We need a ladling arm for small and mid-size aluminium die casters who still pour by hand. It stands between the holding furnace and a cold chamber machine, scoops metal at about 700 °C and pours it into the shot sleeve, all day, in heat, dust and die spray. Plan on 200 a year. It's a mid-price product: buyers compare quotes, but a stopped casting machine costs them more than the arm does.

Typical plants have 1.5 m from crucible centre to pour hole. The crucible is 550 mm across, and the arm should draw it down to 300 mm below the rim. A full cycle should take no more than 20 s. Size the arm for 4.5 kg of metal; the first cup is for shots of 1.0 to 1.2 kg, and the operator must be able to trim the dose at the arm. Rate the shoulder for 600 N m and the pouring axis for 60 N m. It bolts to the plant's pedestal with four M12 on 238 by 165 mm. Keep it under 1 m above the pedestal, 850 mm front to back without the plant's cables, and 260 kg. Supply is 400 V three-phase, with no more than 1.2 kW of motors. The control cabinet is a separate job.

If the power fails, nothing may drop, and someone must be able to get the cup out of the melt. It has to find the metal level itself, and a damaged sensor lead must stop it. Maintenance should find its wear parts in ordinary catalogues. We saw, laser-cut, bend, weld, turn, mill, paint and assemble in house. Our regular suppliers do castings, forgings, gears, grinding, heat treatment, springs, plastics, rubber and electronics.

The designer's answer:

**What the job comes down to**

The cup must travel far sideways but drop almost straight into a crucible. The metal is a small load: 4.5 kg at about 1 m is 44 N m about the shoulder. The 600 N m rating is mostly for crust and knocks, so blocked-cup forces size the arm.

**1. Two links, with the elbow tied to the shoulder**

An elbow motor would hang over the furnace. With the cup blocked from below at the furnace end of the swing, the forearm's lever is 424 mm, while the wrist moves 253 mm per radian of shoulder. The elbow therefore sees 1.7 times the shoulder torque, about 1,000 N m at the rating. That is a third large drive in the hottest place. A chain from a fixed sprocket does the job instead.

The links are 540 and 500 mm. The chain ratio decides the path:
- 1:1 keeps the forearm's angle constant, so the wrist spans at most 2 × 540 = 1,080 mm. Too short.
- 2:1, with the links parallel when upright, changes the wrist's height by only 540 − 500 = 40 mm. It can't dip.
- 30:20 teeth gives an arch, and is chosen.

With the crucible's rim 236 mm below the shoulder axis, the probe tips reach 536 mm below it, which is 300 mm into the crucible. Forearm and cup then take up 508 mm along the swing, and about 525 mm across corners, of the 550 mm bore.

**2. The cup stays level by itself**

The pouring motor also stays in the housing. It turns a shaft that runs through the hollow shoulder shaft. One chain leads to a sleeve round the elbow, and a second leads to the cup. All four sprockets have 14 teeth, so the cup keeps its angle to the ground while the motor stands still.

**3. Holding without power**

Each upright brake motor drives a worm. The shoulder's worm has a lead angle of only 4° and backs up its brake. A worm wheel directly on the shoulder would carry 4.7 times the load of one on a countershaft, in a case only 208 mm wide. So a 56-tooth wheel drives a 66:14 spur pair, 264:1 in all.

- Shoulder: 0.75 kW at 1,400 rpm is 5.1 N m; × 264 × 0.45 = 606 N m, before the spur pair's loss.
- Cup: 0.37 kW is 2.6 N m; × 150 × 0.6 = 234 N m. A clutch limits this to 120 N m.

With the hood off, a lever frees the shoulder's brake and a spanner on the motor's hexagon winds the cup out.

**4. Knocks and end stops**

A slip hub on the shoulder's motor is set to 6 N m, just above the motor's 5.1, and limits the shoulder to 6 × 264 × 0.5 = 790 N m. At 9 N m it would stay clear of the brake's 8 N m, but pass 1,200 N m, twice the rating. So it may slip when the brake falls in, which costs a new run to home. Behind the limit switches, a hardened 20 mm pin runs in a groove of the shoulder gear at 60 mm radius. It takes 790 / 0.06 = 13.2 kN on a 10 mm lever: 168 MPa.

The elbow chain is a duplex 10B-2 that breaks at 44.5 kN. At the rating it pulls 1,000 / 0.0507 = 20 kN, which puts 20,000 / 58 = 345 MPa on its M10 turnbuckles. When the slip hub gives on a blocked cup, it pulls 790 × 1.68 / 0.0507 = 26 kN and they see 450 MPa, so these are of class 10.9. The cup's 08B chains see 120 / 0.0285 = 4.2 kN when the clutch slips.

The elbow chain's 26 kN also turns the snout, with 26 × 0.0759 / 0.061 = 32 kN at its dowels. A single 8 mm dowel would see 640 MPa, so four at each end of the snout share the load, at 160 MPa. At the sprocket's end the pilot is eased, so the pull itself adds up to 26 / 4 = 6.5 kN to a dowel's 8 kN: 290 MPa. That is too much for the soft dowels in the model, so hardened ones of the same size must replace them before release.

**5. One plane for each chain**

From the housing forward come the elbow chain, the arm's cup chain, the forearm's chain and the cup. No chain twists or crosses another. Sockets to cup measure 739 mm. The motors stand on the gear case, so the housing is 254 mm wide at the hood and 883 mm high.

**6. Oil in front, dry behind**

The worm set and shoulder gears need an oil bath. Switches, cams and the cup's sealed gearbox don't. A wall divides the case into two rooms, and a side hatch opens to the cams. The shoulder's case-hardened 16MnCr5 gears carry 600 / 0.0825 = 7.3 kN at the teeth.

**7. The hot end**

Grease would not last at the wrist, so a hardened stainless shaft runs in dry bronze bushes. The cup is ductile iron with a 6.5 mm wall. Molten aluminium attacks iron, and the model gives the cup only paint, so a refractory coating must be specified before release. A tenon sets its angle, and tab washers lock its bolts, since no thread locker survives there. One pin and one screw release cup and holder together.

**8. Finding the metal**

Two stainless rods in a PTFE block close a circuit through the melt. At full depth the block hangs about 115 mm above the metal, and PTFE stands only 260 °C. Its temperature there has to be worked out; if it gets hotter, the block must be ceramic. One rod is live and the other is common, so the melt needs no earth. Each has two leads and there are two sensing channels. A broken lead, or a live one touching the frame, reads as "stop". The leads run in steel conduit round the elbow and hang in a loop at the shoulder.

**9. Dose and wiring**

A knob turns an M8 screw that moves a pointer and a slide potentiometer over 66 mm. The terminal panel under the hood is wired on the bench; motors and sensors plug in.

**10. Balance**

An iron tail of about 20 kg at 0.17 m takes up to 34 N m off the shoulder's drive.

**Making, at 200 a year**

- Gear case, upper arm, counterweight: sand-cast iron. The volume pays for patterns, and ribs and bosses come with the casting. Walls need draft and the seats are milled.
- Cup: sand-cast ductile iron, with only its lug machined.
- Foot, plates, deck: steel plate, sawn or laser-cut, then milled. Bores and dowel seats that must agree are cut in one set-up.
- Covers, hood, boxes: 2 mm steel, laser-cut and bent or rolled, so no press tools.
- Forearm: 80 × 40 tube with turned hubs welded in, then both hubs faced and bored together so that welding can't tilt the axes.
- Shafts, gears, sprockets: turned, with teeth hobbed or milled; hard-working journals are ground.
- Bought: motors, brakes, encoders, worm set, cup gearbox, bearings, seals, chains, switches and connectors, nearly all catalogue types.

**Assembly and service**

1. Screw the foot to the case; fit the stop pin and worm cartridge.
2. Build snout, shoulder shaft, front plate, gear and countershaft on the bench, and push them in as one unit.
3. Set the rear shoulder bearing, then screw the worm down into mesh.
4. Add cams, switches, cup gearbox and tilt shaft; close the rear plate.
5. Fit deck, panel, motors, boxes, hood and front cover.
6. Build the forearm with its chain and push it into the upper arm. Fit the arm over the fixed sprocket.
7. Thread the upper arm's two chains and tension all three by their turnbuckles, then fit covers, conduit, probes and cup.

In service, the inspection plate opens to the forearm chain, and a nipple greases the elbow.

**Check against the brief**

- Crucible to pour hole, 1.5 m: met. Crucible centre at 811 mm plus wrist at 866 mm gives 1,677 mm.
- 300 mm draw-down: missed so far. The elbow cover clears the rim by 40 mm, but the conduit's loop at the elbow hangs about 40 mm below the rim at full depth and would strike it. Before release the loop must be laid anew and guided so that it stays clear of the rim all the way down. Its way round an elbow that turns 300° has to be worked out and tried.
- Cycle of 20 s: to be tested. Two full swings take 13.3 s and the pour 2.1 s, leaving 4.6 s for dipping and metering.
- 4.5 kg: the metal takes at most 44 of 600 N m at the shoulder and 4.5 × 9.81 × 0.16 = 7 of 60 N m at the cup, but the moment of the arm's own weight has still to be added; the larger cup is still to be designed, with little room left in the crucible.
- Shots of 1.0 to 1.2 kg: to be tested; estimated range 0.9 to 1.4 kg.
- 600 N m at the shoulder: not shown. The motor gives 606 N m at the low end of worm efficiency, and the spur pair's loss of 1 to 2% uses up the 1% to spare. The efficiency is to be tested, and the spur ratio raised if it proves that low. 60 N m at the cup: met, as the motor gives 234 N m and the clutch slips only at 120.
- Height 883 of 1,000 mm, depth 739 of 850 mm, motors 1.12 of 1.2 kW at 400 V, pedestal pattern 238 × 165 mm for M12: met. The pedestal must not reach forward past the foot, because the arm's tail swings below it.
- Mass: estimated 230 kg, to be weighed.
- Holding, winding out, level sensing, lead faults and dose trim: provided for, to be tested.
- All day in heat, dust and die spray: not shown. At 600 N m with shocks the shoulder gears' flanks see 1,470 MPa, close to the 1,500 MPa that case-hardened steel endures, so the life of gears and bearings has to be worked out. The hood's rear vents are open, so they need baffles or the motors a suitable protection class.
- Wear parts from catalogues: missed in part. Bearings, seals, bushes and chains are; the worm set, spur gears, sprockets, chain guides, cup and probe tips are made to drawing. Catalogue worms and sprockets would need new shafts and seats, so a question to the buyer, to be settled before release: will numbered spares from our stock do for these?
- Price: not costed; to be worked out for 200 a year before release.

The weak case is a blocked cup at the 790 N m that the slip hub lets through. At the furnace end of the swing the elbow chain then pulls 26 kN, more than half its breaking load. The elbow shaft's hexagon is twisted to about 400 MPa, and the elbow's rear bearing sees 26 × 70 / 50 = 36 kN from the chain alone, with little left to its static rating. The inverter therefore holds the shoulder to 300 N m while the cup dips, which cuts the pull to 10 kN. Outside the dip the risk remains, and a part that breaks there can drop the forearm with a full cup. A sure hold on a blocked cup is therefore missed there. Before release the elbow chain, hexagon and rear bearing must be sized to carry the 26 kN with a margin, and the snout's dowels must be hardened ones. A stronger chain, a thicker shaft and a larger bearing need a wider elbow boss and new planes for the chains, which have to be worked out. None of these changes is in the model yet: it still has the conduit's loop that hangs below the rim, the snout's soft dowels, and the chain, hexagon and rear bearing that are weak here.

design.py (build123d, millimetres) builds the pieces and their assembly, and ends with product, the parts list, where each made piece names the folder of its shop programs. Part 1 of 5:

FILE: design.py
"""Two-link die casting ladler.

Pieces are built in the machine's front view: x to the right, y up from the shoulder's axis, z toward the viewer
from the gear case's front face. Links have y along their length. MACHINE stands this view upright on the floor.
"""

import functools
import math

from build123d import *


def sin(angle):
    return math.sin(math.radians(angle))


def cos(angle):
    return math.cos(math.radians(angle))


def tan(angle):
    return math.tan(math.radians(angle))


# The way that a hole's mouth looks
FRONT, REAR, UP, DOWN, RIGHT, LEFT = (0, 0, 0), (0, 180, 0), (-90, 0, 0), (90, 0, 0), (0, 90, 0), (0, -90, 0)
HANG, STAND = (Align.CENTER, Align.CENTER, Align.MAX), (Align.CENTER, Align.CENTER, Align.MIN)


def places(way, *points):
    return [Location(point, way) for point in points]


def circle_of(way, count, diameter, z, start=0):
    """Places on a bolt circle about the z axis."""
    return [Rot(0, 0, start + k * 360 / count) * Location((diameter / 2, 0, z), way) for k in range(count)]


def lifted(holes, by):
    """The same places, moved out along each hole's axis."""
    return [hole * Pos(0, 0, by) for hole in holes]


def turned_over(holes):
    """The same places, for the piece that lies against them."""
    return [hole * Rot(*REAR) for hole in holes]


def steps(z, *runs, edge=0.5, inside=False):
    """Half the outline of a turned piece as (radius, z), from z upward through runs (diameter, end[, chamfer]).
    Ends and shoulders are chamfered; the edges of narrow grooves stay sharp."""
    sign, starts = -1 if inside else 1, [z, *(run[1] for run in runs)]
    size = [-math.inf, *(sign * run[0] / 2 for run in runs), -math.inf]
    groove = [False, *(run[1] - starts[k] <= 3 and size[k + 1] < min(size[k], size[k + 2]) for k, run in enumerate(runs)), False]
    points = []
    for k, (d, end, *own) in enumerate(runs):
        r, c = d / 2, own[0] if own else edge
        low, high = (size[k + 1] - size[n] >= 1.5 * c and not groove[n] for n in (k, k + 2))
        points += [(r - sign * c, starts[k]), (r, starts[k] + c)] if low and c else [(r, starts[k])]
        points += [(r, end - c), (r - sign * c, end)] if high and c else [(r, end)]
    return points


def bore(z, *runs, edge=0.5):
    return steps(z, *runs, edge=edge, inside=True)


def sealed_pilot(d, z0, z1):
    """The runs of a pilot with an O-ring's groove in its middle."""
    middle, (deep, wide) = (z0 + z1) / 2, CORD_GROOVE
    return (d, middle - wide / 2, 0.5), (round(d - 2 * deep, 1), middle + wide / 2), (d, z1)


def blind_bore(floor, d, mouth):
    return [(0, floor), (d / 2, floor), *bore(floor, (d, mouth))[2:]]


def ramped(points, d, angle=20):
    """The same outline with its step up to the diameter d as a slope, which a seal's lip can climb."""
    k = [r for r, _ in points].index(d / 2)
    r, z = points[k - 1]
    return [*points[:k], (d / 2, z + (d / 2 - r) / tan(angle)), *points[k + 1 :]]


# Standards
PITCH = {2: 0.4, 3: 0.5, 4: 0.7, 5: 0.8, 6: 1, 8: 1.25, 10: 1.5, 12: 1.75}  # ISO metric coarse
TAP_DRILL = {2: 1.6, 3: 2.5, 4: 3.3, 5: 4.2, 6: 5, 8: 6.8, 10: 8.5, 12: 10.2}
CLEAR = {2: 2.4, 3: 3.4, 4: 4.5, 5: 5.5, 6: 6.6, 8: 9, 10: 11, 12: 13.5}
SINK = {4: (7.5, 5), 6: (11, 6.5), 8: (14.5, 9), 10: (18, 11)}  # counterbores: across, deep
WASHER = (5.3, 10, 1)  # ISO 7089 M5
KEYS = {4: (4, 2.5, 1.8), 5: (5, 3, 2.3), 6: (6, 3.5, 2.8), 8: (7, 4, 3.3), 16: (10, 6, 4.3)}  # DIN 6885 by width: height, depth in shaft, in hub
SHAFT_CLIPS = {25: (1.2, 23.9, 1.3, 3, 4.4), 56: (2, 53, 2.15, 5.5, 7.3)}  # DIN 471: thick, groove, its width, ring, lug
BORE_CLIPS = {47: (1.75, 49.5, 1.85, 4.4, 6.4), 62: (2, 65, 2.15, 5.5, 7.3)}  # DIN 472
TAPER_BEARINGS = {  # ISO 355: bore, outside, width, cone, cup, roller, rollers, raceway angle, roller lean, apex, from there to a roller
    30206: (30, 62, 17.25, 16, 14, 7.5, 16, 13.856, 11.927, -100.123, 111.295),
    30210: (50, 90, 21.75, 20, 17, 9.4, 20, 15.996, 14.12, -127.99, 143.474),
    30212: (60, 110, 23.75, 22, 19, 11.8, 19, 14.931, 13.126, -170.172, 187.151),
}
NILOS = 0.3  # the sheet of the rings that shut a taper bearing and keep its grease in
SHAFT_NUTS = {17: (28, 9, 1), 25: (38, 9, 1.5), 50: (70, 13, 1.5)}  # series KMK, which locks itself: outside, high, pitch
CORD, CORD_GROOVE = 1.5, (1.15, 2)  # O-rings, squeezed by 23 %: the groove's depth and width
BALL_BEARINGS = {3203: (17, 40, 17.5, 25), 6005: (25, 47, 12, 32), 6203: (17, 40, 12, 24.4), 6205: (25, 52, 15, 33.6)}  # bore, outside, width, inner ring
# Drawn cup needle bearing HK1612
NEEDLE_BEARING_BORE = 16  # shaft diameter, inside the needles
NEEDLE_BEARING_OD = 22  # outside diameter, once pressed in
NEEDLE_BEARING_L = 12  # width
NEEDLE_BEARING_NEEDLE = 2  # needle diameter
NEEDLE_BEARING_N = 22  # needles
NEEDLE_BEARING_WALL = 1.0  # cup wall
CHAIN_08B = (12.7, 8.51, 7.75, 11.3, 1.6, 11.81, 4.45, 17, 6, 0)  # ISO 606: pitch, roller, inner width, inner link, plate, height, pin, its length; turnbuckle thread; to a second row
CHAIN_10B = (15.875, 10.16, 9.65, 13.28, 1.6, 14.73, 5.08, 19.6, 10, 16.6)
SHEET, BEND = 2, 1  # all covers: thickness, inside radius
# The covers' cut edges are broken 0.3 before painting: small ones are tumbled, those over 300 long are brushed by hand; drawn square
FOLD = SHEET + BEND
SLIP, EASY, RUN, HOT = 0.03, 0.1, 0.06, 0.1  # off a pilot, off one that a dowel or bolts locate, off a journal, off one above the melt
SEAT, HOUSING, FLOAT = 0.012, 0.03, 0.4  # onto a bearing's seat (m5), off a pressed cup's bore (N7), behind a ball bearing that floats
DRAFT, CAST_FILLET = 1.5, 3
EDGE_BREAK = 0.5  # on the cut edges of foot and rear plate, which a hand meets
SLOT_TRAVEL = 1  # of two dowels, one centres a piece and the other only clocks it, in a slot that is so much longer than the dowel is thick

ARM_LENGTH, FOREARM_LENGTH = 540, 500
ARM_LEAN, FOREARM_LEAN = 28.5, 12  # from upright and from plumb, both toward the furnace
SHOULDER_RANGE = (-108, 92)  # pour to furnace
POUR_TILT, FILL_TILT = -100, 45  # the cup from level

# Gear case
CASE_HALF, CASE_BOTTOM, CASE_TOP, CASE_DEPTH = 104, -117, 287, 273
WALL, ROOF, ROOM_RADIUS = 16, 26, 8
MIDDLE_FRONT, MIDDLE_REAR = -128, -144  # the wall between the oil bath and the dry rear room
BOSS_FRONT, BOSS_REAR, SHOULDER_BOSS, COUNTER_BOSS = -120, -154, 130, 76
BOLT_X = 95
FRONT_BOLTS = [*((side * 91, y) for side in (-1, 1) for y in (-104, -45, 45, 150, 255)), (0, -104), (0, 274)]  # M8
REAR_BOLTS = [*((side * BOLT_X, y) for side in (-1, 1) for y in (-108, -15, 80, 175, 255)), (0, -108), (0, 274)]  # M8
RIM_BOSS = (26, 20)  # across and long: inside the bath's mouth, it leaves 8.5 of sealing face behind each bolt
RIM_DOWELS, DOWEL, DOWEL_LONG = [(-BOLT_X, -60), (BOLT_X, 125)], 8, 24
PLATE, PLATE_CORNER = 19, 4  # both plates are faced on both sides and lie on the case metal to metal, the front one in anaerobic flange sealant
PLATE_FRONT, PLATE_REAR = PLATE, -CASE_DEPTH - PLATE
PLATE_HALF, PLATE_TOP = CASE_HALF - SHEET - 0.3, CASE_TOP - 2  # the front cover slides over the plate's milled sides, and the deck clears both plates
FOOT_HALF, FOOT_THICK, FOOT_REAR, FOOT_CORNER = 134, 30, -175, 6
FOOT_FRONT = 50
FOOT_SCREWS = places(DOWN, *((side * BOLT_X, CASE_BOTTOM, z) for side in (-1, 1) for z in (-45, -150)))  # M10
ANCHORS = places(UP, *((side * 119, CASE_BOTTOM, z) for side in (-1, 1) for z in (30, -135)))  # M12 to the pedestal
DECK_HALF, DECK_THICK, DECK_FRONT, DECK_REAR, HOOD_PLAY = 125, 12, -1, -303, 1
DECK_TOP = CASE_TOP + DECK_THICK
DECK_SCREWS = places(UP, *((x, CASE_TOP, z) for x, z in ((-BOLT_X, -20), (-BOLT_X, -115), (-50, -263), (65, -12), (BOLT_X, -190), (60, -250))))  # M8
DUCT_ROOM, BREATHER_ROOM, SLIP_HUB_ROOM, COUPLING_ROOM = 20, 32, 62, 50  # through the deck
DECK_DOWELS = places(UP, (-BOLT_X, CASE_TOP, -44), (BOLT_X, CASE_TOP, -240))
CABLE_WAY, CABLE_WAY_D = Location((72, CASE_TOP, -215), UP), 28  # the sensors' plugs pass through it
ENTRY_D, ENTRY_THICK, ENTRY_SQUEEZE, ENTRY_SLIT = 36, 4, 0.5, 0.5  # a slit rubber disc in the deck shuts that way and grips the leads
LANES, LANE_CIRCLE = (4, 3, 3, 3, 3), 16  # these leads: the dose potentiometer's and the four switches'
LANE_HOLES = [CABLE_WAY * hole for hole in circle_of(FRONT, len(LANES), LANE_CIRCLE, 0)]
DUCT, DUCT_D, DUCT_END = Location((-95.5, CASE_TOP, -92), UP), 9.2, 217  # down the side wall to the junction box
DUCT_MOUTH, DUCT_MOUTH_SIZE = Location((-CASE_HALF, 200, -92), LEFT), (26, 36, 12)  # wide, high, deep
LINER, LINER_OUT = (6, 9, 88), 15  # a silicone tube, bedded in silicone sealant, keeps the board's lead off the duct's and the deck's edges
GROMMET_HOLE, GROMMET = DUCT_MOUTH * Pos(0, -3, 0), (16, 12, 21, 2)  # where that lead leaves the junction box: hole, bore, outside, lip
BREATHER = Location((-66, CASE_TOP, -26), UP)  # M16 x 1.5
FILLER, SIGHT_GLASS, DRAIN = places(RIGHT, (CASE_HALF, 200, -35), (CASE_HALF, 100, -45), (CASE_HALF, -86, -85))  # two M20 x 1.5 and an M14 x 1.5
SEALING_WASHER, SQUEEZED_WASHER = 2, 1.5  # under each of them
HATCH, HATCH_SIZE, HATCH_LID = Location((CASE_HALF, 0, -207), RIGHT), (78, 110, 12), (94, 144)  # to the cams and switches: wide, high, corner
HATCH_SCREWS = [HATCH * Pos(x * 30, y * 64, 0) for x in (-1, 1) for y in (-1, 1)]  # M5
CABLE_CLIP, CLIP_CABLE = Location((0, 216, MIDDLE_REAR), REAR) * Rot(0, 0, 90), 4  # M4, and the lead that it holds
EYES = [Location((side * CASE_HALF, 256, -60), way) for side, way in ((-1, LEFT), (1, RIGHT))]  # M12
EARTH, EARTH_TURN, LOCK_WASHER = Location((28, DECK_TOP, -290), UP), -90, 0.6  # M5

# Terminal panel, on the deck under the hood, away from gears and oil
PANEL_X, PANEL_SIDES, PANEL_TOP, PANEL_REAR, PANEL_THICK, PANEL_FOOT, PANEL_RIB = 84, (56, 118), 575, DECK_REAR + 1, 3, 40, 25
PANEL_SCREWS = places(UP, *((PANEL_X + side * 15, DECK_TOP, -270) for side in (-1, 1)))  # M5
SOCKETS = places(REAR, (PANEL_X, 328, PANEL_REAR), (PANEL_X, 376, PANEL_REAR))
SOCKET_HOLE, SOCKET_SQUARE, SOCKET_FLANGE, SOCKET_BACK, SOCKET_NOTCH = 34, 31.75, 2.5, 20, 46  # MIL-C-5015 shell 22
SOCKET_SCREWS = [socket * hole for socket in SOCKETS for hole in circle_of(FRONT, 4, SOCKET_SQUARE * math.sqrt(2), 0, 45)]  # M3
DISTRIBUTOR, DISTRIBUTOR_SIZE = Pos(PANEL_X, 495, PANEL_REAR + PANEL_THICK), (50, 150, 17)
PORTS = places(FRONT, *((side * 12, y, DISTRIBUTOR_SIZE[2]) for y in (-25, 0, 25, 50) for side in (-1, 1)))  # M12 x 1
TRUNK, DISTRIBUTOR_SCREWS = Pos(0, -62, DISTRIBUTOR_SIZE[2]), places(FRONT, (0, -44, 0), (0, 67, 0))  # M4
SENSOR_PLUG, POWER_PLUG, SWITCH_PLUG = (15, 40, 8), (27, 60, 10), (10, 18, 7)  # M12, M23 and M8: across, long, thread

# Hood and front cover
HOOD_RADIUS, HOOD_CENTRE, HOOD_DEPTH = DECK_HALF + SHEET, 609, 305
HOOD_SCREWS = [*places(REAR, *((x, CASE_TOP + DECK_THICK / 2, DECK_REAR) for x in (-100, -30, 40))), *places(RIGHT, *((DECK_HALF, CASE_TOP + DECK_THICK / 2, z) for z in (-30, -150)))]  # M5
HOOD_SEAT, HOOD_SEATS = (8, 30, 3), places(UP, *((side * (DECK_HALF - 4), DECK_TOP, z) for side in (-1, 1) for z in (-25, -250)))  # tabs that rest on the deck
VENT, VENT_PITCH = (66, 8), (74, 14)  # the motors' fans draw through the upper vents and blow out through the lower
VENTS = [(x * VENT_PITCH[0], low + y * VENT_PITCH[1]) for low, rows, columns in ((330, 10, (-1, 0)), (590, 6, (-1, 0, 1))) for y in range(rows) for x in columns]
COVER_FRONT, SNOUT_OPENING = 62, 166
COVER_LIP, COVER_LIFT = 30, 0.5  # its bottom flange ends before the plate's screws, and clears the foot
COVER_SCREWS = [Location((side * (CASE_HALF - SHEET), y, 12), way) for side, way in ((-1, LEFT), (1, RIGHT)) for y in (208, -80)]  # M5

# Both drives: motor, worm gear, spur pair
SPUR_MODULE, SPUR_CENTRES, BACKLASH = 2.5, 100, 0.1  # the shoulder's pair is case-hardened, gear and pinion: with shocks, the rated torque puts 1470 MPa on its flanks
SHOULDER_TEETH, ARM_PINION_TEETH, ARM_SHIFT, TILT_TEETH, CUP_PINION_TEETH = 66, 14, 0.3, 60, 20
ARM_COUNTER, CUP_COUNTER = (Pos(x, math.sqrt(SPUR_CENTRES**2 - x**2), z) for x, z in ((-25, -84), (-6, -202)))  # each countershaft, in its worm's plane
JOURNAL, COLLAR = 25, 30
SEAT_RELIEF = (42, 1.5)  # clears a ball bearing's inner ring

# The arm's worm set, in the oil bath; z from the worm's plane
WHEEL_MODULE, WHEEL_TEETH, WHEEL_WIDTH, WORM_CENTRES, WORM_FLANK, TIP_ROOM = 2, 56, 20, 70, 20, 0.4
WHEEL_PITCH_D, WORM_LEAD = WHEEL_MODULE * WHEEL_TEETH, math.pi * WHEEL_MODULE
WORM_PITCH_D = 2 * WORM_CENTRES - WHEEL_PITCH_D
HUB_END, HUB_SHOULDER = -36, 14
WHEEL = (steps(HUB_END, (32, HUB_END + 4), (50, -WHEEL_WIDTH / 2), (WHEEL_PITCH_D + 3 * WHEEL_MODULE, WHEEL_WIDTH / 2), (50, HUB_SHOULDER)), bore(HUB_END, (JOURNAL, HUB_SHOULDER), edge=1))
WHEEL_KEY = (JOURNAL, 8, 40, -11)  # shaft, width, length, middle
ARM_PINION, ARM_JOURNAL = (34, 82), -ARM_COUNTER.position.Z  # the teeth's ends; where the front bearing begins
COUNTER_SHIM = (42, 52, 0.3)  # chosen to leave each countershaft 0.1 of float
ARM_COUNTERSHAFT = (
    steps(HUB_END - BALL_BEARINGS[6205][2], (JOURNAL + SEAT, HUB_SHOULDER), (COLLAR, ARM_PINION[0]), (SPUR_MODULE * (ARM_PINION_TEETH + 2 + 2 * ARM_SHIFT), ARM_PINION[1]), (COLLAR, ARM_JOURNAL), (JOURNAL + SEAT, ARM_JOURNAL + BALL_BEARINGS[6205][2])),
    [],
)

# The cup's sealed worm gearbox, size 40, rides on its countershaft and is held by a torque arm; z from its middle
GEARBOX_RATIO, GEARBOX_CENTRES, GEARBOX_BODY, GEARBOX_PILOT, GEARBOX_HUB = 50, 40, (121.5, 100, 71), 60, (18, 30, 78)  # the hub: bore, outside, long
GEARBOX_CIRCLE, GEARBOX_INPUT = 75, (11, 4, 23, 60)  # the input: shaft, key, length, its shoulder from the middle
GEARBOX_SCREWS, GEARBOX_KEY = circle_of(FRONT, 4, GEARBOX_CIRCLE, GEARBOX_BODY[2] / 2, 45), (GEARBOX_HUB[0], 6, 56, 0)  # M6
TORQUE_ARM, TORQUE_ARM_THICK, TORQUE_POST_D = (92, 24), 3, 36  # across its ring and its end
TORQUE_SCREW, TORQUE_POST, POST_DOWEL = places(REAR, *((0, y, GEARBOX_BODY[2] / 2 + TORQUE_ARM_THICK) for y in (64, 72, 80)))  # M8
# Two dowels, in a hole and a slot, tie the torque arm to the gearbox, and a third in the case's post clocks it by a slot, so the input stands in line with its motor
GEARBOX_DOWELS, TORQUE_DOWEL, TORQUE_DOWEL_SUNK, TORQUE_SLOT = circle_of(FRONT, 2, GEARBOX_CIRCLE, GEARBOX_BODY[2] / 2), (6, 16), 12, 9
GEARBOX_SHIM, GEARBOX_SEAT = (17, 24, 1.5), (GEARBOX_HUB[0] - 0.01, GEARBOX_HUB[2] / 2 - 0.5)  # the seat's diameter and its end
CUP_PINION, CUP_JOURNAL, CUP_NECK = (-68, -43), -CASE_DEPTH - CUP_COUNTER.position.Z, GEARBOX_HUB[2] / 2 + GEARBOX_SHIM[2]  # the teeth's ends; where the two bearings begin
CUP_COUNTERSHAFT = (
    steps(
        CUP_JOURNAL - BALL_BEARINGS[6205][2], (JOURNAL + SEAT, CUP_JOURNAL), (COLLAR, CUP_PINION[0]), (SPUR_MODULE * (CUP_PINION_TEETH + 2), CUP_PINION[1]), (COLLAR, -GEARBOX_HUB[2] / 2),
        (*GEARBOX_SEAT, 0.3), (BALL_BEARINGS[6203][0] + SEAT, CUP_NECK + BALL_BEARINGS[6203][2]),
    ),
    [],
)

# The arm's worm and its cartridge, z up from the case's top
WORM_TOPS = [Location((shaft.position.X + x, CASE_TOP, shaft.position.Z), UP) for shaft, x in ((ARM_COUNTER, WORM_CENTRES), (CUP_COUNTER, -GEARBOX_CENTRES))]
MESH_Z, WORM_LENGTH, WORM_NECK, WORM_JOURNAL, WORM_END = -190, 44, 22, 17, 14
WORM_OUTSIDE, WORM_ROOT = WORM_PITCH_D + 2 * WHEEL_MODULE, WORM_PITCH_D - 2 * (WHEEL_MODULE + TIP_ROOM)
WORM_TIP = WORM_LEAD / 2 + BACKLASH - (WORM_PITCH_D - WORM_ROOT) * tan(WORM_FLANK)  # the groove's floor
# A sealed double-row bearing takes the thrust both ways: a nut clamps its inner ring, a threaded ring its outer. The needle bearing below floats, in the oil.
THRUST_TOP, NEEDLE_Z, COUPLING_Z = -69, -251.5, -57
THRUST_SEAT, NEEDLE_SHOULDER, CARTRIDGE_FLOOR = THRUST_TOP - BALL_BEARINGS[3203][2], 21, -236
WORM = (
    steps(NEEDLE_Z - 2, (NEEDLE_BEARING_BORE, -234, 1), (WORM_NECK, MESH_Z - WORM_LENGTH / 2), (WORM_OUTSIDE, MESH_Z + WORM_LENGTH / 2, 1.5), (WORM_NECK, THRUST_SEAT), (WORM_JOURNAL + SEAT, COUPLING_Z), (WORM_END, -33)),
    [],
)
WORM_KEY = (WORM_END, 5, 20, -45)
CARTRIDGE_D, CARTRIDGE_END, CARTRIDGE_FLANGE, CARTRIDGE_FLANGE_THICK, CARTRIDGE_BORE, COUPLING_WAY = 52, -252, 80, 10, 34, 44
RING_THREAD, RING_PITCH, RING_THREAD_ENDS, RING_SLOT = 42, 1.5, (THRUST_TOP + 3, COUPLING_Z - 1), (4, 3)
CARTRIDGE = (
    steps(CARTRIDGE_END, (CARTRIDGE_D - 2, -40), (CARTRIDGE_D - SLIP, -CARTRIDGE_FLANGE_THICK, 0.3), (CARTRIDGE_FLANGE - 1, 0)),
    bore(
        CARTRIDGE_END, (NEEDLE_BEARING_OD - HOUSING, NEEDLE_Z + NEEDLE_BEARING_L), (NEEDLE_SHOULDER, CARTRIDGE_FLOOR, 0), (CARTRIDGE_BORE, THRUST_SEAT), (BALL_BEARINGS[3203][1], THRUST_TOP),
        (RING_THREAD + 0.5, RING_THREAD_ENDS[0]), (RING_THREAD, RING_THREAD_ENDS[1], 0), (COUPLING_WAY, 0),
    ),
)
THRUST_RING = (steps(THRUST_TOP, (39, RING_THREAD_ENDS[0]), (RING_THREAD, RING_THREAD_ENDS[1], 0.8)), bore(THRUST_TOP, (CARTRIDGE_BORE, RING_THREAD_ENDS[1])))
WINDOW_X, WINDOW_LENGTH = -9.5, 82  # where the wheel enters
CARTRIDGE_SCREWS = circle_of(FRONT, 4, 66, 0, 45)  # M6

# The case is bolted to the mill's table through these M10 holes, which are plugged afterwards
ROOF_HOLES = [*WORM_TOPS, BREATHER, CABLE_WAY]
FLOOR_HOLES, PLUG_RECESS = places(DOWN, *((hole.position.X, CASE_BOTTOM, hole.position.Z) for hole in ROOF_HOLES)), (14.5, 4.5)
WALL_HOLES = places(REAR, *((side * 65, y, MIDDLE_REAR) for side in (-1, 1) for y in (-75, 235)))

# IEC brake motors, B14: flange, its thickness, bolt circle, pilot, shaft, its length, key, housing, body length, to the terminal box's lid, box
ARM_MOTOR = (120, 12, 100, 80, 19, 40, 6, 156, 190, 124, 92)
CUP_MOTOR = (105, 11, 85, 70, 14, 30, 5, 138, 170, 112, 92)
ARM_BRAKE, CUP_BRAKE = (103, 49.8, 90, 5, 7, 7, 6), (87, 42.3, 72, 4, 6, 6, 5)  # outside, length, bolt circle, screws, flange, disc, armature
FAN_GAP, FAN_HIGH, COWL_ROOM, COWL_LAP, COWL_SHEET, COWL_PLATE = 3, 25, 38, 14, 1, (80, 6)
RELEASE_TURN, RELEASE_REACH, RELEASE_Z = 200, 115, 35  # the lever that frees the arm's brake by hand
REAR_SHAFT, CRANK_HEXAGON, ENCODER_D, ENCODER_HIGH, ENCODER_LUGS = 14, (12, 14), 58, 36, 68  # with the brake freed, a spanner on the hexagon winds the cup out of the melt
ENCODER_GLAND, POWER_SOCKET_HIGH = Location((0, ENCODER_D / 2, 22), UP), 18
COUPLING_D, COUPLING_HUB, COUPLING_JAWS, SPIDER_BORE, SPACER_D, SPACER_END = 40, 25, 16, 18, 28, 24
SLIP_HUB = ((COUPLING_D, 17), (56, 24), (48, 27), (COUPLING_D, 36))  # jaw ring, friction discs, setting nut, collar
JAW_HUBS = (  # on the arm's motor, the cup's motor and the cup's gearbox: bore, key, runs from the jaws' root, and from there to an M6 set screw
    (ARM_MOTOR[4], ARM_MOTOR[6], SLIP_HUB, 31),
    (CUP_MOTOR[4], CUP_MOTOR[6], ((COUPLING_D, COUPLING_HUB),), COUPLING_HUB / 2),
    (*GEARBOX_INPUT[:2], ((COUPLING_D, COUPLING_HUB),), COUPLING_HUB / 2),
)
# Each motor is screwed to a flange of its own, which two dowels locate and three screws hold from above
MOTOR_FLANGE, MOTOR_EAR, EAR_DOWEL = 12, 24, 66
MOTOR_Z, GEARBOX_SHOULDER = DECK_THICK + MOTOR_FLANGE, CUP_COUNTER.position.Y + GEARBOX_INPUT[3] - CASE_TOP
JAW_ROOTS = (MOTOR_Z - ARM_MOTOR[5], MOTOR_Z - CUP_MOTOR[5], GEARBOX_SHOULDER + COUPLING_HUB)
MOTOR_SEATS = [top * Location((0, 0, MOTOR_Z), (0, 0, turn)) for top, turn in zip(WORM_TOPS, (0, 187))]
MOTOR_SCREWS = [[seat * hole for hole in circle_of(REAR, 4, motor[2], -MOTOR_FLANGE, 45)] for seat, motor in zip(MOTOR_SEATS, (ARM_MOTOR, CUP_MOTOR))]  # M6
EARS = (((-48, 86), (-142, 101), (57, 91)), ((135, 80), (-126, 78), (55, 80)))  # angle and reach
EAR_SCREWS = [[top * Rot(0, 0, turn) * Pos(reach, 0, DECK_THICK) for turn, reach in ears] for top, ears in zip(WORM_TOPS, EARS)]  # M8
EAR_DOWELS = [[top * Rot(0, 0, turn) * Pos(min(EAR_DOWEL, reach - 16), 0, DECK_THICK) for turn, reach in ears[1:]] for top, ears in zip(WORM_TOPS, EARS)]

# Shoulder, along z
SNOUT_D, SNOUT_FRONT, SNOUT_PILOT, SNOUT_PILOT_LONG, FIXED_PILOT_LONG = 138, 76, 100, 6, 5
FRONT_CONE, REAR_CUP, MIDDLE_SEAL = 70, -133, (55, 72, 8)
FRONT_CUP, REAR_CONE = FRONT_CONE - TAPER_BEARINGS[30212][2], REAR_CUP - TAPER_BEARINGS[30210][2]
CONE_SEAT = 0.03  # n6: the cones swing under the arm's weight
SNOUT_BORE, REAR_BORE = (TAPER_BEARINGS[number][1] - HOUSING for number in (30212, 30210))
SEAL_LIP, SEAL_LIP_D = BOSS_FRONT - 2, 64
SNOUT_REAR, FIXED_REAR, SNOUT_CIRCLE = PLATE_FRONT - SNOUT_PILOT_LONG, SNOUT_FRONT - FIXED_PILOT_LONG, 122
SNOUT = (steps(SNOUT_REAR, *sealed_pilot(SNOUT_PILOT - EASY, SNOUT_REAR, PLATE_FRONT), (SNOUT_D, SNOUT_FRONT), edge=1), bore(SNOUT_REAR, (92, FRONT_CUP), (SNOUT_BORE, SNOUT_FRONT, 1)))
# Four dowels at each end of the snout carry the elbow chain's reaction: 32 kN when the slip hub gives, or 160 MPa.
# At the sprocket the chain's direct pull brings this to 290 MPa, so these dowels must be hardened ones before release
SNOUT_SCREWS, SNOUT_DOWELS = circle_of(FRONT, 8, SNOUT_CIRCLE, PLATE_FRONT), circle_of(FRONT, 4, SNOUT_CIRCLE, PLATE_FRONT, 22.5)  # M6; blind, so that no oil follows them
ELBOW_CHAIN_Z, TILT_CHAIN_Z, FOREARM_CHAIN_Z = 95, 180, 244
ELBOW_ROWS = (ELBOW_CHAIN_Z - CHAIN_10B[9] / 2, ELBOW_CHAIN_Z + CHAIN_10B[9] / 2)
FIXED_TEETH, ELBOW_TEETH, CUP_TEETH, WIDE_TOOTH, NARROW_TOOTH = 30, 20, 14, 9, 7.2
CUP_HUB_D = 42  # beside the small sprockets' teeth; ISO 606 allows 42.6
ELBOW_RATIO = FIXED_TEETH / ELBOW_TEETH


def teeth_run(chain, teeth, z, width):
    """The run of a sprocket's blank that the teeth are cut from, with its tips narrowed."""
    return round(chain[0] / sin(180 / teeth) + 0.42 * chain[0], 1), z + width / 2, round(0.1 * chain[0], 1)


FRONT_SEAL, FRONT_SEAL_Z = (70, 90, 10), 90
FIXED_FACE = ELBOW_ROWS[1] + WIDE_TOOTH / 2
FIXED_SPROCKET = (
    steps(FIXED_REAR, *sealed_pilot(SNOUT_BORE - EASY, FIXED_REAR, SNOUT_FRONT), *(run for z in ELBOW_ROWS for run in ((133, z - WIDE_TOOTH / 2), teeth_run(CHAIN_10B, FIXED_TEETH, z, WIDE_TOOTH)))),
    bore(FIXED_REAR, (FRONT_SEAL[1], FRONT_SEAL_Z, 1), (80, 100), (110, FIXED_FACE)),
)
FIXED_SCREWS, FIXED_DOWELS = lifted(SNOUT_SCREWS, SNOUT_FRONT - PLATE_FRONT), circle_of(FRONT, 4, SNOUT_CIRCLE, SNOUT_FRONT, 22.5)
FLANGE_D, FLANGE_REAR, FLANGE_FRONT, NOSE_D, NOSE_END, NOSE_SEAT, TILT_BORE = 108, 102, 116, 60, 154, 136, 32
GEAR_FRONT, GEAR_REAR, GEAR_HUB_END, GEAR_HUB_D, GEAR_SEAT = -4, -48, -64, 76, 56
CAM_SEAT, CAM_START, CAM_PITCH, CAM_THICK, CAM_BASE, CAM_LOBE, CAM_SPAN = 45, -170, 18, 8, 31, 36, 30
SHAFT_END = CAM_START - 3 * CAM_PITCH
NOSE_CLIP = NOSE_SEAT + BALL_BEARINGS[6005][2]
REAR_SEAT, SEAL_TRACK = TAPER_BEARINGS[30210][0], (REAR_CUP - 1, -72)  # thread and bearing seat are smaller than the seal's track, and the gear's seat is larger
SHOULDER_SHAFT = (
    ramped(steps(
        SHAFT_END, (CAM_SEAT, CAM_START, 1), (REAR_SEAT + CONE_SEAT, SEAL_TRACK[0], 1), (MIDDLE_SEAL[0], SEAL_TRACK[1], 0), (GEAR_SEAT + CONE_SEAT, GEAR_HUB_END - SHAFT_CLIPS[56][2], 0.3), (SHAFT_CLIPS[56][1], GEAR_HUB_END),
        (GEAR_SEAT + CONE_SEAT, GEAR_FRONT), (60 + CONE_SEAT, FRONT_CONE), (FRONT_SEAL[0], FLANGE_REAR, 1), (FLANGE_D, FLANGE_FRONT), (NOSE_D - SLIP, NOSE_END, 1),
    ), MIDDLE_SEAL[0]),
    bore(SHAFT_END, (TILT_BORE, NOSE_SEAT - SEAT_RELIEF[1]), (38, NOSE_SEAT, 0), (47, NOSE_CLIP), (BORE_CLIPS[47][1], NOSE_CLIP + BORE_CLIPS[47][2]), (47, NOSE_END)),
)
GEAR_KEY = (GEAR_SEAT, 16, 56, (GEAR_FRONT + GEAR_HUB_END) / 2)
SHOULDER_GEAR = (steps(GEAR_HUB_END, (GEAR_HUB_D, GEAR_REAR), (SPUR_MODULE * (SHOULDER_TEETH + 2 - 2 * ARM_SHIFT), GEAR_FRONT), edge=1), bore(GEAR_HUB_END, (GEAR_SEAT + CONE_SEAT, GEAR_FRONT), edge=0.6))
# The hard stop: a hardened pin in a rib of the case runs in a groove of the gear, which ends 5 degrees beyond each end of the swing.
# The slip hub on the arm's motor lets 790 N m through at most: 13.2 kN on the pin, which bends it with 168 MPa.
STOP, STOP_PIN, STOP_SUNK, STOP_RIB, STOP_GROOVE, OVERTRAVEL = Pos(0, -60, -50), (20 + SEAT, 60), 42, (56, 18), (22, 18), 4
STOP_HOLE = round(STOP_PIN[0]) - 0.02  # reamed under size, so that every pin is tight
HUB_SCREWS, HUB_DOWEL = circle_of(FRONT, 6, 86, FLANGE_FRONT), circle_of(FRONT, 1, 86, FLANGE_FRONT, 90)  # M10
CAM = (steps(0, (2 * CAM_BASE - 2, CAM_PITCH - CAM_THICK), (2 * CAM_LOBE, CAM_PITCH)), bore(0, (CAM_SEAT + EASY, CAM_PITCH)))
CAM_SCREW = Location((CAM_BASE - 1, 0, (CAM_PITCH - CAM_THICK) / 2), RIGHT)  # M6; each cam is set by itself, through the hatch
TILT_D, TILT_SEAT, TILT_GEAR_FRONT, TILT_GEAR_REAR, TILT_HUB_END, TILT_CAM_Z = 28, 25, -246, -268, 185, -243
TILT_BEARING, TILT_RING = -CASE_DEPTH, 31  # a hub touches its bearing's inner ring only
TILT_SHAFT = (
    steps(TILT_BEARING - BALL_BEARINGS[6005][2], (TILT_SEAT + SEAT, TILT_GEAR_FRONT), (TILT_D, NOSE_SEAT, 0.3), (TILT_SEAT + SEAT, TILT_HUB_END), (SHAFT_CLIPS[25][1], TILT_HUB_END + SHAFT_CLIPS[25][2]), (TILT_SEAT + SEAT, TILT_HUB_END + 4)),
    [],
)
TILT_KEYS = [(TILT_SEAT, 8, 25, -259), (TILT_SEAT, 8, 32, 166)]
TILT_GEAR = (steps(TILT_BEARING, (TILT_RING, TILT_BEARING + 1, 0), (40, TILT_GEAR_REAR), (SPUR_MODULE * (TILT_TEETH + 2), TILT_GEAR_FRONT, 1)), bore(TILT_BEARING, (TILT_SEAT, TILT_GEAR_FRONT), edge=0.4))
TILT_CAM_THICK, TILT_CAM_BASE = 10, 24
TILT_CAM_SCREW = Rot(0, 0, -60) * Location((TILT_CAM_BASE, 0, TILT_CAM_THICK / 2), RIGHT)  # M5
TILT_SPROCKET = (
    steps(NOSE_CLIP, (TILT_RING, NOSE_CLIP + 1, 0), (35, NOSE_END + 2), (CUP_HUB_D, TILT_CHAIN_Z - NARROW_TOOTH / 2), teeth_run(CHAIN_08B, CUP_TEETH, TILT_CHAIN_Z, NARROW_TOOTH), (CUP_HUB_D, TILT_HUB_END)),
    bore(NOSE_CLIP, (TILT_SEAT, TILT_HUB_END)),
)
SHELF_HALF, SHELF_X, SHELF_FOOT, SHELF_END, SHELF_THICK, SENSOR_GAP, SENSOR_LONG = 15, 65, 47, -245, 3, 1, 40  # the switches' nuts and plugs face the hatch
SHELF_SCREWS = places(REAR, *((53, side * 9, BOSS_REAR) for side in (-1, 1)))  # M5
SENSORS = places(RIGHT, *((SHELF_X, 0, z) for z in (*(CAM_START + CAM_THICK / 2 - k * CAM_PITCH for k in (1, 2, 3)), TILT_CAM_Z + TILT_CAM_THICK / 2)))  # M8 x 1

# Upper arm, y from the shoulder
SKIN_REAR, SKIN_FRONT, SKIN_START, SKIN_KINK, SKIN_TOP, SKIN_END = 70, 197, -185, -92, 583, 607
SKIN_WIDE, SKIN_NARROW, SKIN_TIP, SEAM, RING_HOLE = 125.5, 62, 38, 1, 80
SKIN = [(SKIN_WIDE, SKIN_START), (SKIN_WIDE, SKIN_KINK), (SKIN_NARROW, SKIN_TOP), (SKIN_TIP, SKIN_END)]
TAPER = math.degrees(math.atan((SKIN_WIDE - SKIN_NARROW) / (SKIN_TOP - SKIN_KINK)))
SEAM_X, SEAM_YS, SEAM_SLOT = 10, (-132, 279), 5
SEAM_SCREWS = places(FRONT, *((side * SEAM_X, y, SKIN_FRONT - SHEET) for y in SEAM_YS for side in (-1, 1)))  # M5
CONDUIT, CLIP_REACH, CLIP_WIDTH, CLIP_THICK, CLIP_YS, CLIP_Z = 12.5, 16, 12, 1, (-10, 305, 546), 145
CLIP_BEAD = (4, 0.8)  # wide, high
SIDE_SCREWS = {side: [Location((side * (SKIN_WIDE - (y - SKIN_KINK) * tan(TAPER)), y, CLIP_Z)) * Rot(0, 0, side * TAPER) * Location((-side * SHEET, 0, 0), way) for y in CLIP_YS] for side, way in ((-1, LEFT), (1, RIGHT))}  # M5
WEB_REAR, WEB_FRONT, RIB_FRONT, RIB, BODY_HALF, BODY_TAIL, BODY_LEDGE, BODY_END = 118, 130, 162, 12, 118, -184, -78, 42
BAYS, BAY_CORNER, BAY_FILLET = [(-66, 145), (157, 395), (407, 492)], 14, 5
WEB_HOLES = places(REAR, *((side * x, y, WEB_REAR) for x, y in ((80, -35), (45, 220), (20, 450)) for side in (-1, 1)))  # bolt the arm to the mill's table
HUB_D, HUB_FRONT, POST, PAD_LONG = 116, 134, (36, 24), 26
GUARD_SCREWS, GUARD_POST = places(REAR, *((x, y, SKIN_REAR + SHEET) for x, y in ((-40, -135), (40, -135), (0, 151), (0, 401)))), 28  # M6
COVER_RESTS, COVER_REST = places(FRONT, *((side * 88, 40, SKIN_FRONT - SHEET) for side in (-1, 1))), 20
WEIGHT_HALF, WEIGHT_END, WEIGHT_CORNER, WEIGHT_REAR, WEIGHT_FRONT, WEIGHT_BEVEL = 120, -233, 20, 73, 193, 5
WEIGHT_START, WEIGHT_HEEL, WEIGHT_PAD, WEIGHT_DRAFT, SPOT_FACE = -80, -186, (46, 26), 1, (22, 2)
WEIGHT_SCREWS = places(REAR, *((side * 75, y, WEB_FRONT) for side in (-1, 1) for y in (-108, -160)))  # M12

# Elbow
ELBOW_BOSS_D, ELBOW_BOSS_REAR, ELBOW_BOSS_FRONT, ELBOW_REAR_CONE, ELBOW_FRONT_CONE = 78, 113, 166, 111, 168
ELBOW_REAR_CUP, ELBOW_FRONT_CUP = ELBOW_REAR_CONE + TAPER_BEARINGS[30206][2], ELBOW_FRONT_CONE - TAPER_BEARINGS[30206][2]
ELBOW_GROOVES = (ELBOW_REAR_CUP, ELBOW_FRONT_CUP - BORE_CLIPS[62][2])
NIPPLE, NIPPLE_HOLE = Location((0, ARM_LENGTH + BODY_END, (ELBOW_REAR_CUP + ELBOW_FRONT_CUP) / 2), UP), 16  # M6, between the bearings; a grease gun reaches it through the covers
TUBE_WIDE, TUBE_THICK, TUBE_WALL, TUBE_CORNER, TUBE_REAR = 80, 40, 4, 8, 226
TUBE_FRONT, TUBE_MIDDLE, TUBE_ENDS = TUBE_REAR + TUBE_THICK, TUBE_REAR + TUBE_THICK / 2, (-FOREARM_LENGTH + 14, -24)
ELBOW_HUB_D, WRIST_HUB_D, HUB_ROOM, ELBOW_PILOT, WRIST_PILOT, PILOT_Z = 90, 82, 64, 50, 36, 256  # both hubs are welded in as blanks, then faced and bored together
CHAIN_WAY = (72, 20, 6.5)  # through a hub's wall: wide, deep, corner; the hub is recessed as wide
CHAIN_ROOM = (FOREARM_CHAIN_Z - CHAIN_WAY[1] / 2, FOREARM_CHAIN_Z + CHAIN_WAY[1] / 2)
CAP_FRONT, CAP_BOSS_D, CAP_BOSS_FRONT, CENTRE_HOLE, SLEEVE_SEAT = 273, 38, 275, 3, 35
CAP_BOLTS, CAP_DOWELS = circle_of(FRONT, 4, 74, TUBE_FRONT, 45), circle_of(FRONT, 4, 74, TUBE_FRONT)  # M6; the blind dowels between them carry the torque
CAP_DOWEL_LONG, CAP_DOWEL_SUNK, HUB_THREAD = 14, 4, (8.5, 10.1)  # of a dowel, so much lies in the cap; the bolts' holes are tapped and drilled so deep
ELBOW_HEXAGON, ELBOW_WASHER, ELBOW_WASHER_SEAT = 26, (25, 39, 4), 88  # the sprocket sits on a hexagon; the nut bears on a washer in its recess
TAKE_UP = 1  # so far the nut can push washer and sprocket on, to seat the circlips and set the bearings
ELBOW_NUT, ELBOW_HEXAGON_ENDS = ELBOW_WASHER_SEAT - ELBOW_WASHER[2], (ELBOW_WASHER_SEAT + TAKE_UP, ELBOW_REAR_CONE - NILOS + TAKE_UP)
ELBOW_SHAFT = (
    steps(74, (25, ELBOW_NUT + 2, 1), (22.6, ELBOW_HEXAGON_ENDS[0]), (30 + SEAT, ELBOW_FRONT_CONE + NILOS), (SLEEVE_SEAT - RUN, PILOT_Z), (ELBOW_PILOT - EASY, TUBE_FRONT), (ELBOW_HUB_D, CAP_FRONT, 1), (CAP_BOSS_D, CAP_BOSS_FRONT)),
    [],
)
ELBOW_SPROCKET_ENDS = (ELBOW_ROWS[0] - WIDE_TOOTH / 2, ELBOW_REAR_CONE - NILOS)
ELBOW_SPROCKET = (
    steps(ELBOW_SPROCKET_ENDS[0], teeth_run(CHAIN_10B, ELBOW_TEETH, ELBOW_ROWS[0], WIDE_TOOTH), (82, ELBOW_ROWS[1] - WIDE_TOOTH / 2), teeth_run(CHAIN_10B, ELBOW_TEETH, ELBOW_ROWS[1], WIDE_TOOTH), (43, ELBOW_SPROCKET_ENDS[1])),
    bore(ELBOW_SPROCKET_ENDS[0], (46, ELBOW_WASHER_SEAT), (ELBOW_HEXAGON - 0.2, ELBOW_SPROCKET_ENDS[1])),
)
SLEEVE_BUSH, END_PLAY = (SLEEVE_SEAT, 39, 16, 47, 2), 0.2  # bore, outside, length, flange, its thickness
SLEEVE_REAR, SLEEVE_FRONT = ELBOW_FRONT_CONE + NILOS + SLEEVE_BUSH[4] + END_PLAY, PILOT_Z - SLEEVE_BUSH[4] - END_PLAY
SLEEVE = (
    steps(SLEEVE_REAR, *(run for z in (TILT_CHAIN_Z, FOREARM_CHAIN_Z) for run in ((CUP_HUB_D, z - NARROW_TOOTH / 2), teeth_run(CHAIN_08B, CUP_TEETH, z, NARROW_TOOTH))), (CUP_HUB_D, SLEEVE_FRONT)),
    bore(SLEEVE_REAR, (SLEEVE_BUSH[1], SLEEVE_FRONT)),
)
RING_D, RING_REAR, RING_FRONT = 76, SKIN_FRONT - 1, TUBE_REAR + 1
RING_SCREWS, RING_HOLES = circle_of(REAR, 3, 70, RING_FRONT, 90), (4.8, 5.8)  # M3, tapped and drilled so deep
DUST_RING = (steps(RING_REAR, (RING_D, RING_FRONT)), bore(RING_REAR, (63, RING_FRONT)))
ELBOW_HUB = (
    steps(TUBE_REAR, (ELBOW_HUB_D, TUBE_FRONT), edge=1),
    bore(TUBE_REAR, (RING_D + 2 * EASY, RING_FRONT, 0), (HUB_ROOM, CHAIN_ROOM[0]), (CHAIN_WAY[0], CHAIN_ROOM[1]), (HUB_ROOM, PILOT_Z), (ELBOW_PILOT, TUBE_FRONT)),
)

# Forearm, y from the elbow
LID_SIZE, LID_CORNER, LID_Y, OPENING = (58, 216), 4, -247, (48, 180, 7)
LID_SCREWS = places(FRONT, *((x * 23, LID_Y + y * 100.5, TUBE_FRONT) for x in (-1, 1) for y in (-1, 1)))  # M3
# Four guides bear on the chain's rollers and draw both runs in under the opening, where two spanners reach each turnbuckle
CHAIN_RUN, GUIDE_Y, GUIDE_LONG, GUIDE_RADIUS, GUIDE_TONGUE, GUIDE_FOOT, GUIDE_PITCH = 12, 120, 40, 100, 7, 11, 24
GUIDE_X, GUIDE_HIGH = TUBE_WIDE / 2 - TUBE_CORNER - GUIDE_FOOT / 2, FOREARM_CHAIN_Z + GUIDE_TONGUE / 2 - TUBE_REAR - TUBE_WALL
GUIDE_REACH = GUIDE_X - CHAIN_RUN - CHAIN_08B[1] / 2  # from its screws to its crown
GUIDES = [Location((side * GUIDE_X, y, TUBE_REAR + TUBE_WALL), (0, 0, 90 - side * 90)) for y in (-GUIDE_Y, GUIDE_Y - FOREARM_LENGTH) for side in (-1, 1)]
GUIDE_HOLES = places(REAR, *((0, side * GUIDE_PITCH / 2, 0) for side in (-1, 1)))  # M5
GUIDE_SCREWS = [guide * hole for guide in GUIDES for hole in lifted(GUIDE_HOLES, TUBE_WALL)]
FOREARM_CLIPS = places(LEFT, (-ELBOW_HUB_D / 2, 0, 238), (-TUBE_WIDE / 2, -75, 243))  # M4
FITTING, FITTING_THREAD, FITTING_HIGH = Location((-57, -169, TUBE_MIDDLE), UP), 16, 16
FITTING_NECK, FITTING_WASHER = 7.5, (FITTING_THREAD, 23, SEALING_WASHER)
BRACKET_WIDE, BRACKET_REACH, BRACKET_END = 30, -71, -187
BRACKET_SCREWS = places(LEFT, *((-TUBE_WIDE / 2, -181, TUBE_MIDDLE + side * 8) for side in (-1, 1)))  # M4
BLOCK_Y, BLOCK_LONG, BLOCK_WIDE, BLOCK_FACE, BLOCK_CORNER, PAD_THICK, PAD_SIZE = -356, 44, 48, -63, 1.5, 3, (38, 50)
BLOCK_SCREWS = places(LEFT, *((-TUBE_WIDE / 2, BLOCK_Y + side * 15, 253) for side in (-1, 1)))  # M4
BLOCK_BACK = -TUBE_WIDE / 2 - PAD_THICK
BLOCK_SINK, SLEEVE_HOLE, SLEEVE_COLLAR = (8.5, 7.5), 6, 1  # the block's screws clamp steel sleeves, not the PTFE
BLOCK_GRIP = BLOCK_BACK - BLOCK_FACE - BLOCK_SINK[1]
BLOCK_SLEEVE = (steps(-BLOCK_GRIP, (SLEEVE_HOLE, 0), (8, SLEEVE_COLLAR), edge=0.2), bore(-BLOCK_GRIP, (4.2, SLEEVE_COLLAR), edge=0))
PROBE_D, PROBE_TOP, PROBE_LONG, PROBE_FLAT = 6, -213, 325, (1, 40)
PROBES = places(UP, *((-52, PROBE_TOP, TUBE_MIDDLE + side * 15) for side in (-1, 1)))
PROBE_SCREWS = places(LEFT, (-PROBE_FLAT[0], 0, -7), (-PROBE_FLAT[0], 0, -26))  # M3
TERMINAL_THICK, TERMINAL_LONG = 0.75, 9
PROBE_CLAMPS = places(LEFT, *((BLOCK_FACE, BLOCK_Y, probe.position.Z) for probe in PROBES))  # M6
BARREL_D, BARREL_LONG, BARREL_WAY = 12, 16, Location((0, 0, BLOCK_FACE - PROBES[0].position.X), UP)  # takes the clamp screw's pull off the PTFE
BARREL = steps(-BARREL_LONG, (BARREL_D - EASY, 0), edge=0.4), []
TIP_D, TIP_LONG, TIP_POINT, TIP_THREAD = 10, 47, 4.5, 12
TIP_HOLE, PROBE_DOG = TIP_THREAD + 3 * PITCH[PROBE_D], (4, 6)  # the tip is tightened until its hole's floor bears on the rod's dog point: across, long

PROBE_THREAD = (PROBE_DOG[1] - PROBE_LONG, TIP_HOLE - PROBE_LONG)  # from the dog point to the tip's mouth
PROBE_TIP = [(0.5, -TIP_LONG), (TIP_D / 2, TIP_POINT - TIP_LONG), (TIP_D / 2, -1), (TIP_D / 2 - 1, 0)], []

# Wrist and cup, from the wrist's axis
WRIST_FLANGE_D, WRIST_FLANGE_FRONT, WRIST_BOSS_D, WRIST_BOSS_FRONT, WRIST_BLEND = 76, 271, 45, 280, 2
WRIST_BOLTS, WRIST_CAP_SCREWS = circle_of(FRONT, 4, 62, TUBE_FRONT, 45), circle_of(REAR, 4, 73, TUBE_REAR, 45)  # M6; M4
FRONT_BUSH, REAR_BUSH = (25, 28, 21.5, 35, 1.5), (20, 23, 11.5, 30, 1.5)  # ISO 3547
WRIST_HUB = (steps(TUBE_REAR, (WRIST_HUB_D, TUBE_FRONT), edge=1), bore(TUBE_REAR, (HUB_ROOM, CHAIN_ROOM[0]), (CHAIN_WAY[0], CHAIN_ROOM[1]), (WRIST_PILOT, TUBE_FRONT)))
WRIST_FLANGE = (steps(PILOT_Z, (WRIST_PILOT - SLIP, TUBE_FRONT), (WRIST_FLANGE_D, WRIST_FLANGE_FRONT, 1), (WRIST_BOSS_D, WRIST_BOSS_FRONT, 1)), bore(PILOT_Z, (FRONT_BUSH[1], WRIST_BOSS_FRONT)))
CUP_HUB_REAR, CUP_HUB_FRONT, WRIST_CAP_THICK, WRIST_CAP_HOLES = 233, 251, 4, (5.2, 6.3)  # the holes are tapped and drilled so deep
WRIST_CAP_FACE = CUP_HUB_REAR - END_PLAY - REAR_BUSH[4]
WRIST_CAP = (steps(218, (40, TUBE_REAR - WRIST_CAP_THICK, 1), (WRIST_HUB_D - 1, TUBE_REAR), (HUB_ROOM - EASY, WRIST_CAP_FACE)), blind_bore(221, REAR_BUSH[1], WRIST_CAP_FACE))
COLLAR_D, COLLAR_REAR, COLLAR_FRONT, CUP_SEAT = 40, 281, 315, 20
CUP_SHAFT = (  # in one with its sprocket
    steps(
        222.5, (CUP_SEAT - HOT, CUP_HUB_REAR), (40, FOREARM_CHAIN_Z - NARROW_TOOTH / 2), teeth_run(CHAIN_08B, CUP_TEETH, FOREARM_CHAIN_Z, NARROW_TOOTH), (40, CUP_HUB_FRONT),
        (33, PILOT_Z - FRONT_BUSH[4] - END_PLAY), (FRONT_BUSH[0] - HOT, COLLAR_REAR), (CUP_SEAT - SLIP, COLLAR_FRONT - 2, 1),
    ),
    [],
)
CUP_KEY, CUP_KEY_ANGLE = (CUP_SEAT, 6, 28, 296.5), 90
COLLAR_SCREW = Location((0, COLLAR_D / 2, 300), UP)  # M6
HOLDER_TOP, HOLDER_BOTTOM, HOLDER_END, HOLDER_FRONT = 19, -7, 88, 297
INDEX_LINE = 0.4  # so deep, along the collar and across its face; it lies level when the cup does
# A spring pin lies half in the holder and half in a notch of the shaft. Its hole narrows below, so that it can't drop out; a drift goes in there
HOLDER_PIN, HOLDER_PIN_SIZE, DRIFT_HOLE, NOTCH_PLAY = Location((CUP_SEAT / 2, HOLDER_TOP, (COLLAR_REAR + HOLDER_FRONT) / 2), UP), (4, 28), 3, 0.1
# A tenon along the cup's lug lies in a groove of the holder and fixes the cup's angle within 0.1 degree, or 3 g of the shot
TENON_Y, TENON_WIDE, TENON_HIGH, GROOVE_DEEP, GROOVE_START = 6, 14, 5, 5.5, 36
TENON_FACE = HOLDER_FRONT - TENON_HIGH
CUP_BOLTS, CUP_THREAD = places(REAR, *((x, TENON_Y, TENON_FACE) for x in (56, 77))), 15.5  # M8
TAB_WASHER = (8.4, 17, 0.75, 8, 4.5)  # DIN 463: bore, outside, thick, and its two tabs, wide and bent so far; they lock a bolt however hot it gets
CUP_Z, CUP_NOSE, CUP_TAIL, CUP_WIDE, CUP_CORNER, CUP_RIM, CUP_BOTTOM, CUP_ROUND, CUP_WALL, CUP_DRAFT = 361, 30, 160, 108, 52, 33, -134, 42, 6.5, 3.5
SPOUT_TIP, SPOUT_WIDE, SPOUT_BOTTOM, SPOUT_BLEND, SPOUT_BEVEL = -9, 38, -3, 10, 12
CUP_STEP, CUP_LOW_RIM, WEIR = (59, 88), -3, (28, 5)  # where the rim falls; the low rear rim; its notch, wide and deep
LUG_X, LUG_Y = (45, 88), (-9, 21)

# Junction box and dose setter
BOX_OUTER, BOX_BOTTOM, BOX_TOP, BOX_REAR, BOX_FRONT = -158, -41, 219, -113, -10
BOX_MIDDLE = (BOX_REAR + BOX_FRONT) / 2
BOX_SCREWS = places(LEFT, *((-CASE_HALF, y, z) for y in (-20, 160) for z in (-35, -88)))  # M5
BOX_LID_SCREWS = places(REAR, *((-125, y, BOX_REAR + SHEET) for y in (-10, 150)))  # M4
CLINCH = (5.4, 0.9, 7.9, 2)  # their nuts: shank, its length, body, its height
BOX_FITTING = Location((-132, BOX_BOTTOM, BOX_MIDDLE), DOWN)
BOARD_SIZE, BOARD_THICK, BOARD_HOLES, STANDOFF = (56, 70), 1.6, (48, 52), (4.2, 8)
BOARD = Location((-CASE_HALF - STANDOFF[1], 80, BOX_MIDDLE), LEFT)
BOARD_SCREWS = [BOARD * Pos(x * BOARD_HOLES[0] / 2, y * BOARD_HOLES[1] / 2, 0) for x in (-1, 1) for y in (-1, 1)]  # M3
LABEL, LABEL_SIZE, LABEL_THICK = Location((-131.5, 177.5, BOX_FRONT)), (48, 72), 0.5
LABEL_SCREWS = [LABEL * Pos(-1, side * 31, 0) for side in (-1, 1)]  # M2
SETTER_Z, SETTER_END, SETTER_TOP, SETTER_SHELF, SETTER_REAR, SETTER_CORNER = -143, -214, 284, 206, -190, 5
SETTER_LUG, SETTER_LUG_TOP, SETTER_LUG_FRONT, SCREW_Y, SCREW_Z = -192, 251, -156, 239, -172
SETTER_FOOT, SETTER_FOOT_REAR = 188, -186  # a tab that holds the shelf to the case
SETTER_SCREWS = places(LEFT, *((-CASE_HALF, y, z) for y, z in ((272, -156), (272, -171), (196, -157), (196, -178))))  # M5
SCALE, SCALE_SIZE, SCALE_THICK = Location((-163, 246, SETTER_Z)), (88, 56), 1
SCALE_SCREWS = [SCALE * Pos(x * 39.5, y * 23.5, 0) for x in (-1, 1) for y in (-1, 1)]  # M2
TICKS, TICK_SPAN, TICK_TOP, TICK_LONG = 21, 66, 19, (8, 4.5)
LEAD_SCREW_AT = Location((SETTER_LUG, SCREW_Y, SCREW_Z), RIGHT)  # z from the lug's outer face toward the case
SLIDER_X, SLIDER_LONG, SLIDER_TOP, SLIDER_BOTTOM, SLIDER_REAR, POINTER_OFFSET = -183, 12.5, 254, 226, -181, -13
E_CLIP, E_GROOVE, DOSE_THREAD, NUT_RELIEF = 0.7, 0.8, (4.5, 84.5), (8.5, 2)
DOSE_STOPS = [SLIDER_X - SETTER_LUG - SLIDER_LONG / 2 - E_CLIP, SLIDER_X - SETTER_LUG + SLIDER_LONG / 2 + TICK_SPAN]  # two E-clips end the slider's travel
DOSE_SCREW = (steps(-13, (8 - RUN, DOSE_STOPS[0]), (6, DOSE_STOPS[0] + E_GROOVE), (8, DOSE_STOPS[1] + E_CLIP - E_GROOVE), (6, DOSE_STOPS[1] + E_CLIP), (8, DOSE_THREAD[1]), (5, 87.5)), [])
KNOB = (steps(-16, (45, -4.5, 1.5), (20, -0.7)), blind_bore(-13.5, 8, -0.7))
KNOB_SCREW = Location((0, 22.5, -9), UP)  # M4
POINTER_SCREWS = places(REAR, (SLIDER_X, 249, SLIDER_REAR), (SLIDER_X, 230, SLIDER_REAR))  # M3
POINTER_THICK, POINTER_WIDE, POINTER_HEAD, POINTER_TIP, POINTER_Z = 1, 8, (11, 9), 262, -138
POT, POT_SIZE, POT_LEVER = Location((SLIDER_X + TICK_SPAN / 2, SETTER_SHELF + SHEET, -158), UP), (78, 10, 9), 4
POT_SCREWS = [POT * Location((side * 33, 0, -SHEET), REAR) for side in (-1, 1)]  # M3
POT_LEAD, POT_LEAD_HOLE = POT * Pos(-18, 0, 0), 7
DOSE_GLAND = Location((-CASE_HALF, 192, -196), LEFT)  # M12 x 1.5

# Where the links stand
SHOULDER_HEIGHT = (WEIGHT_HALF - WEIGHT_CORNER) * sin(ARM_LEAN) - WEIGHT_END * cos(ARM_LEAN)
MACHINE = Location((0, 0, SHOULDER_HEIGHT), (90, 0, 0))
ARM = MACHINE * Rot(0, 0, -ARM_LEAN)
ELBOW = ARM * Pos(0, ARM_LENGTH, 0)
FOREARM = ELBOW * Rot(0, 0, ARM_LEAN + FOREARM_LEAN)
WRIST = FOREARM * Pos(0, -FOREARM_LENGTH, 0)
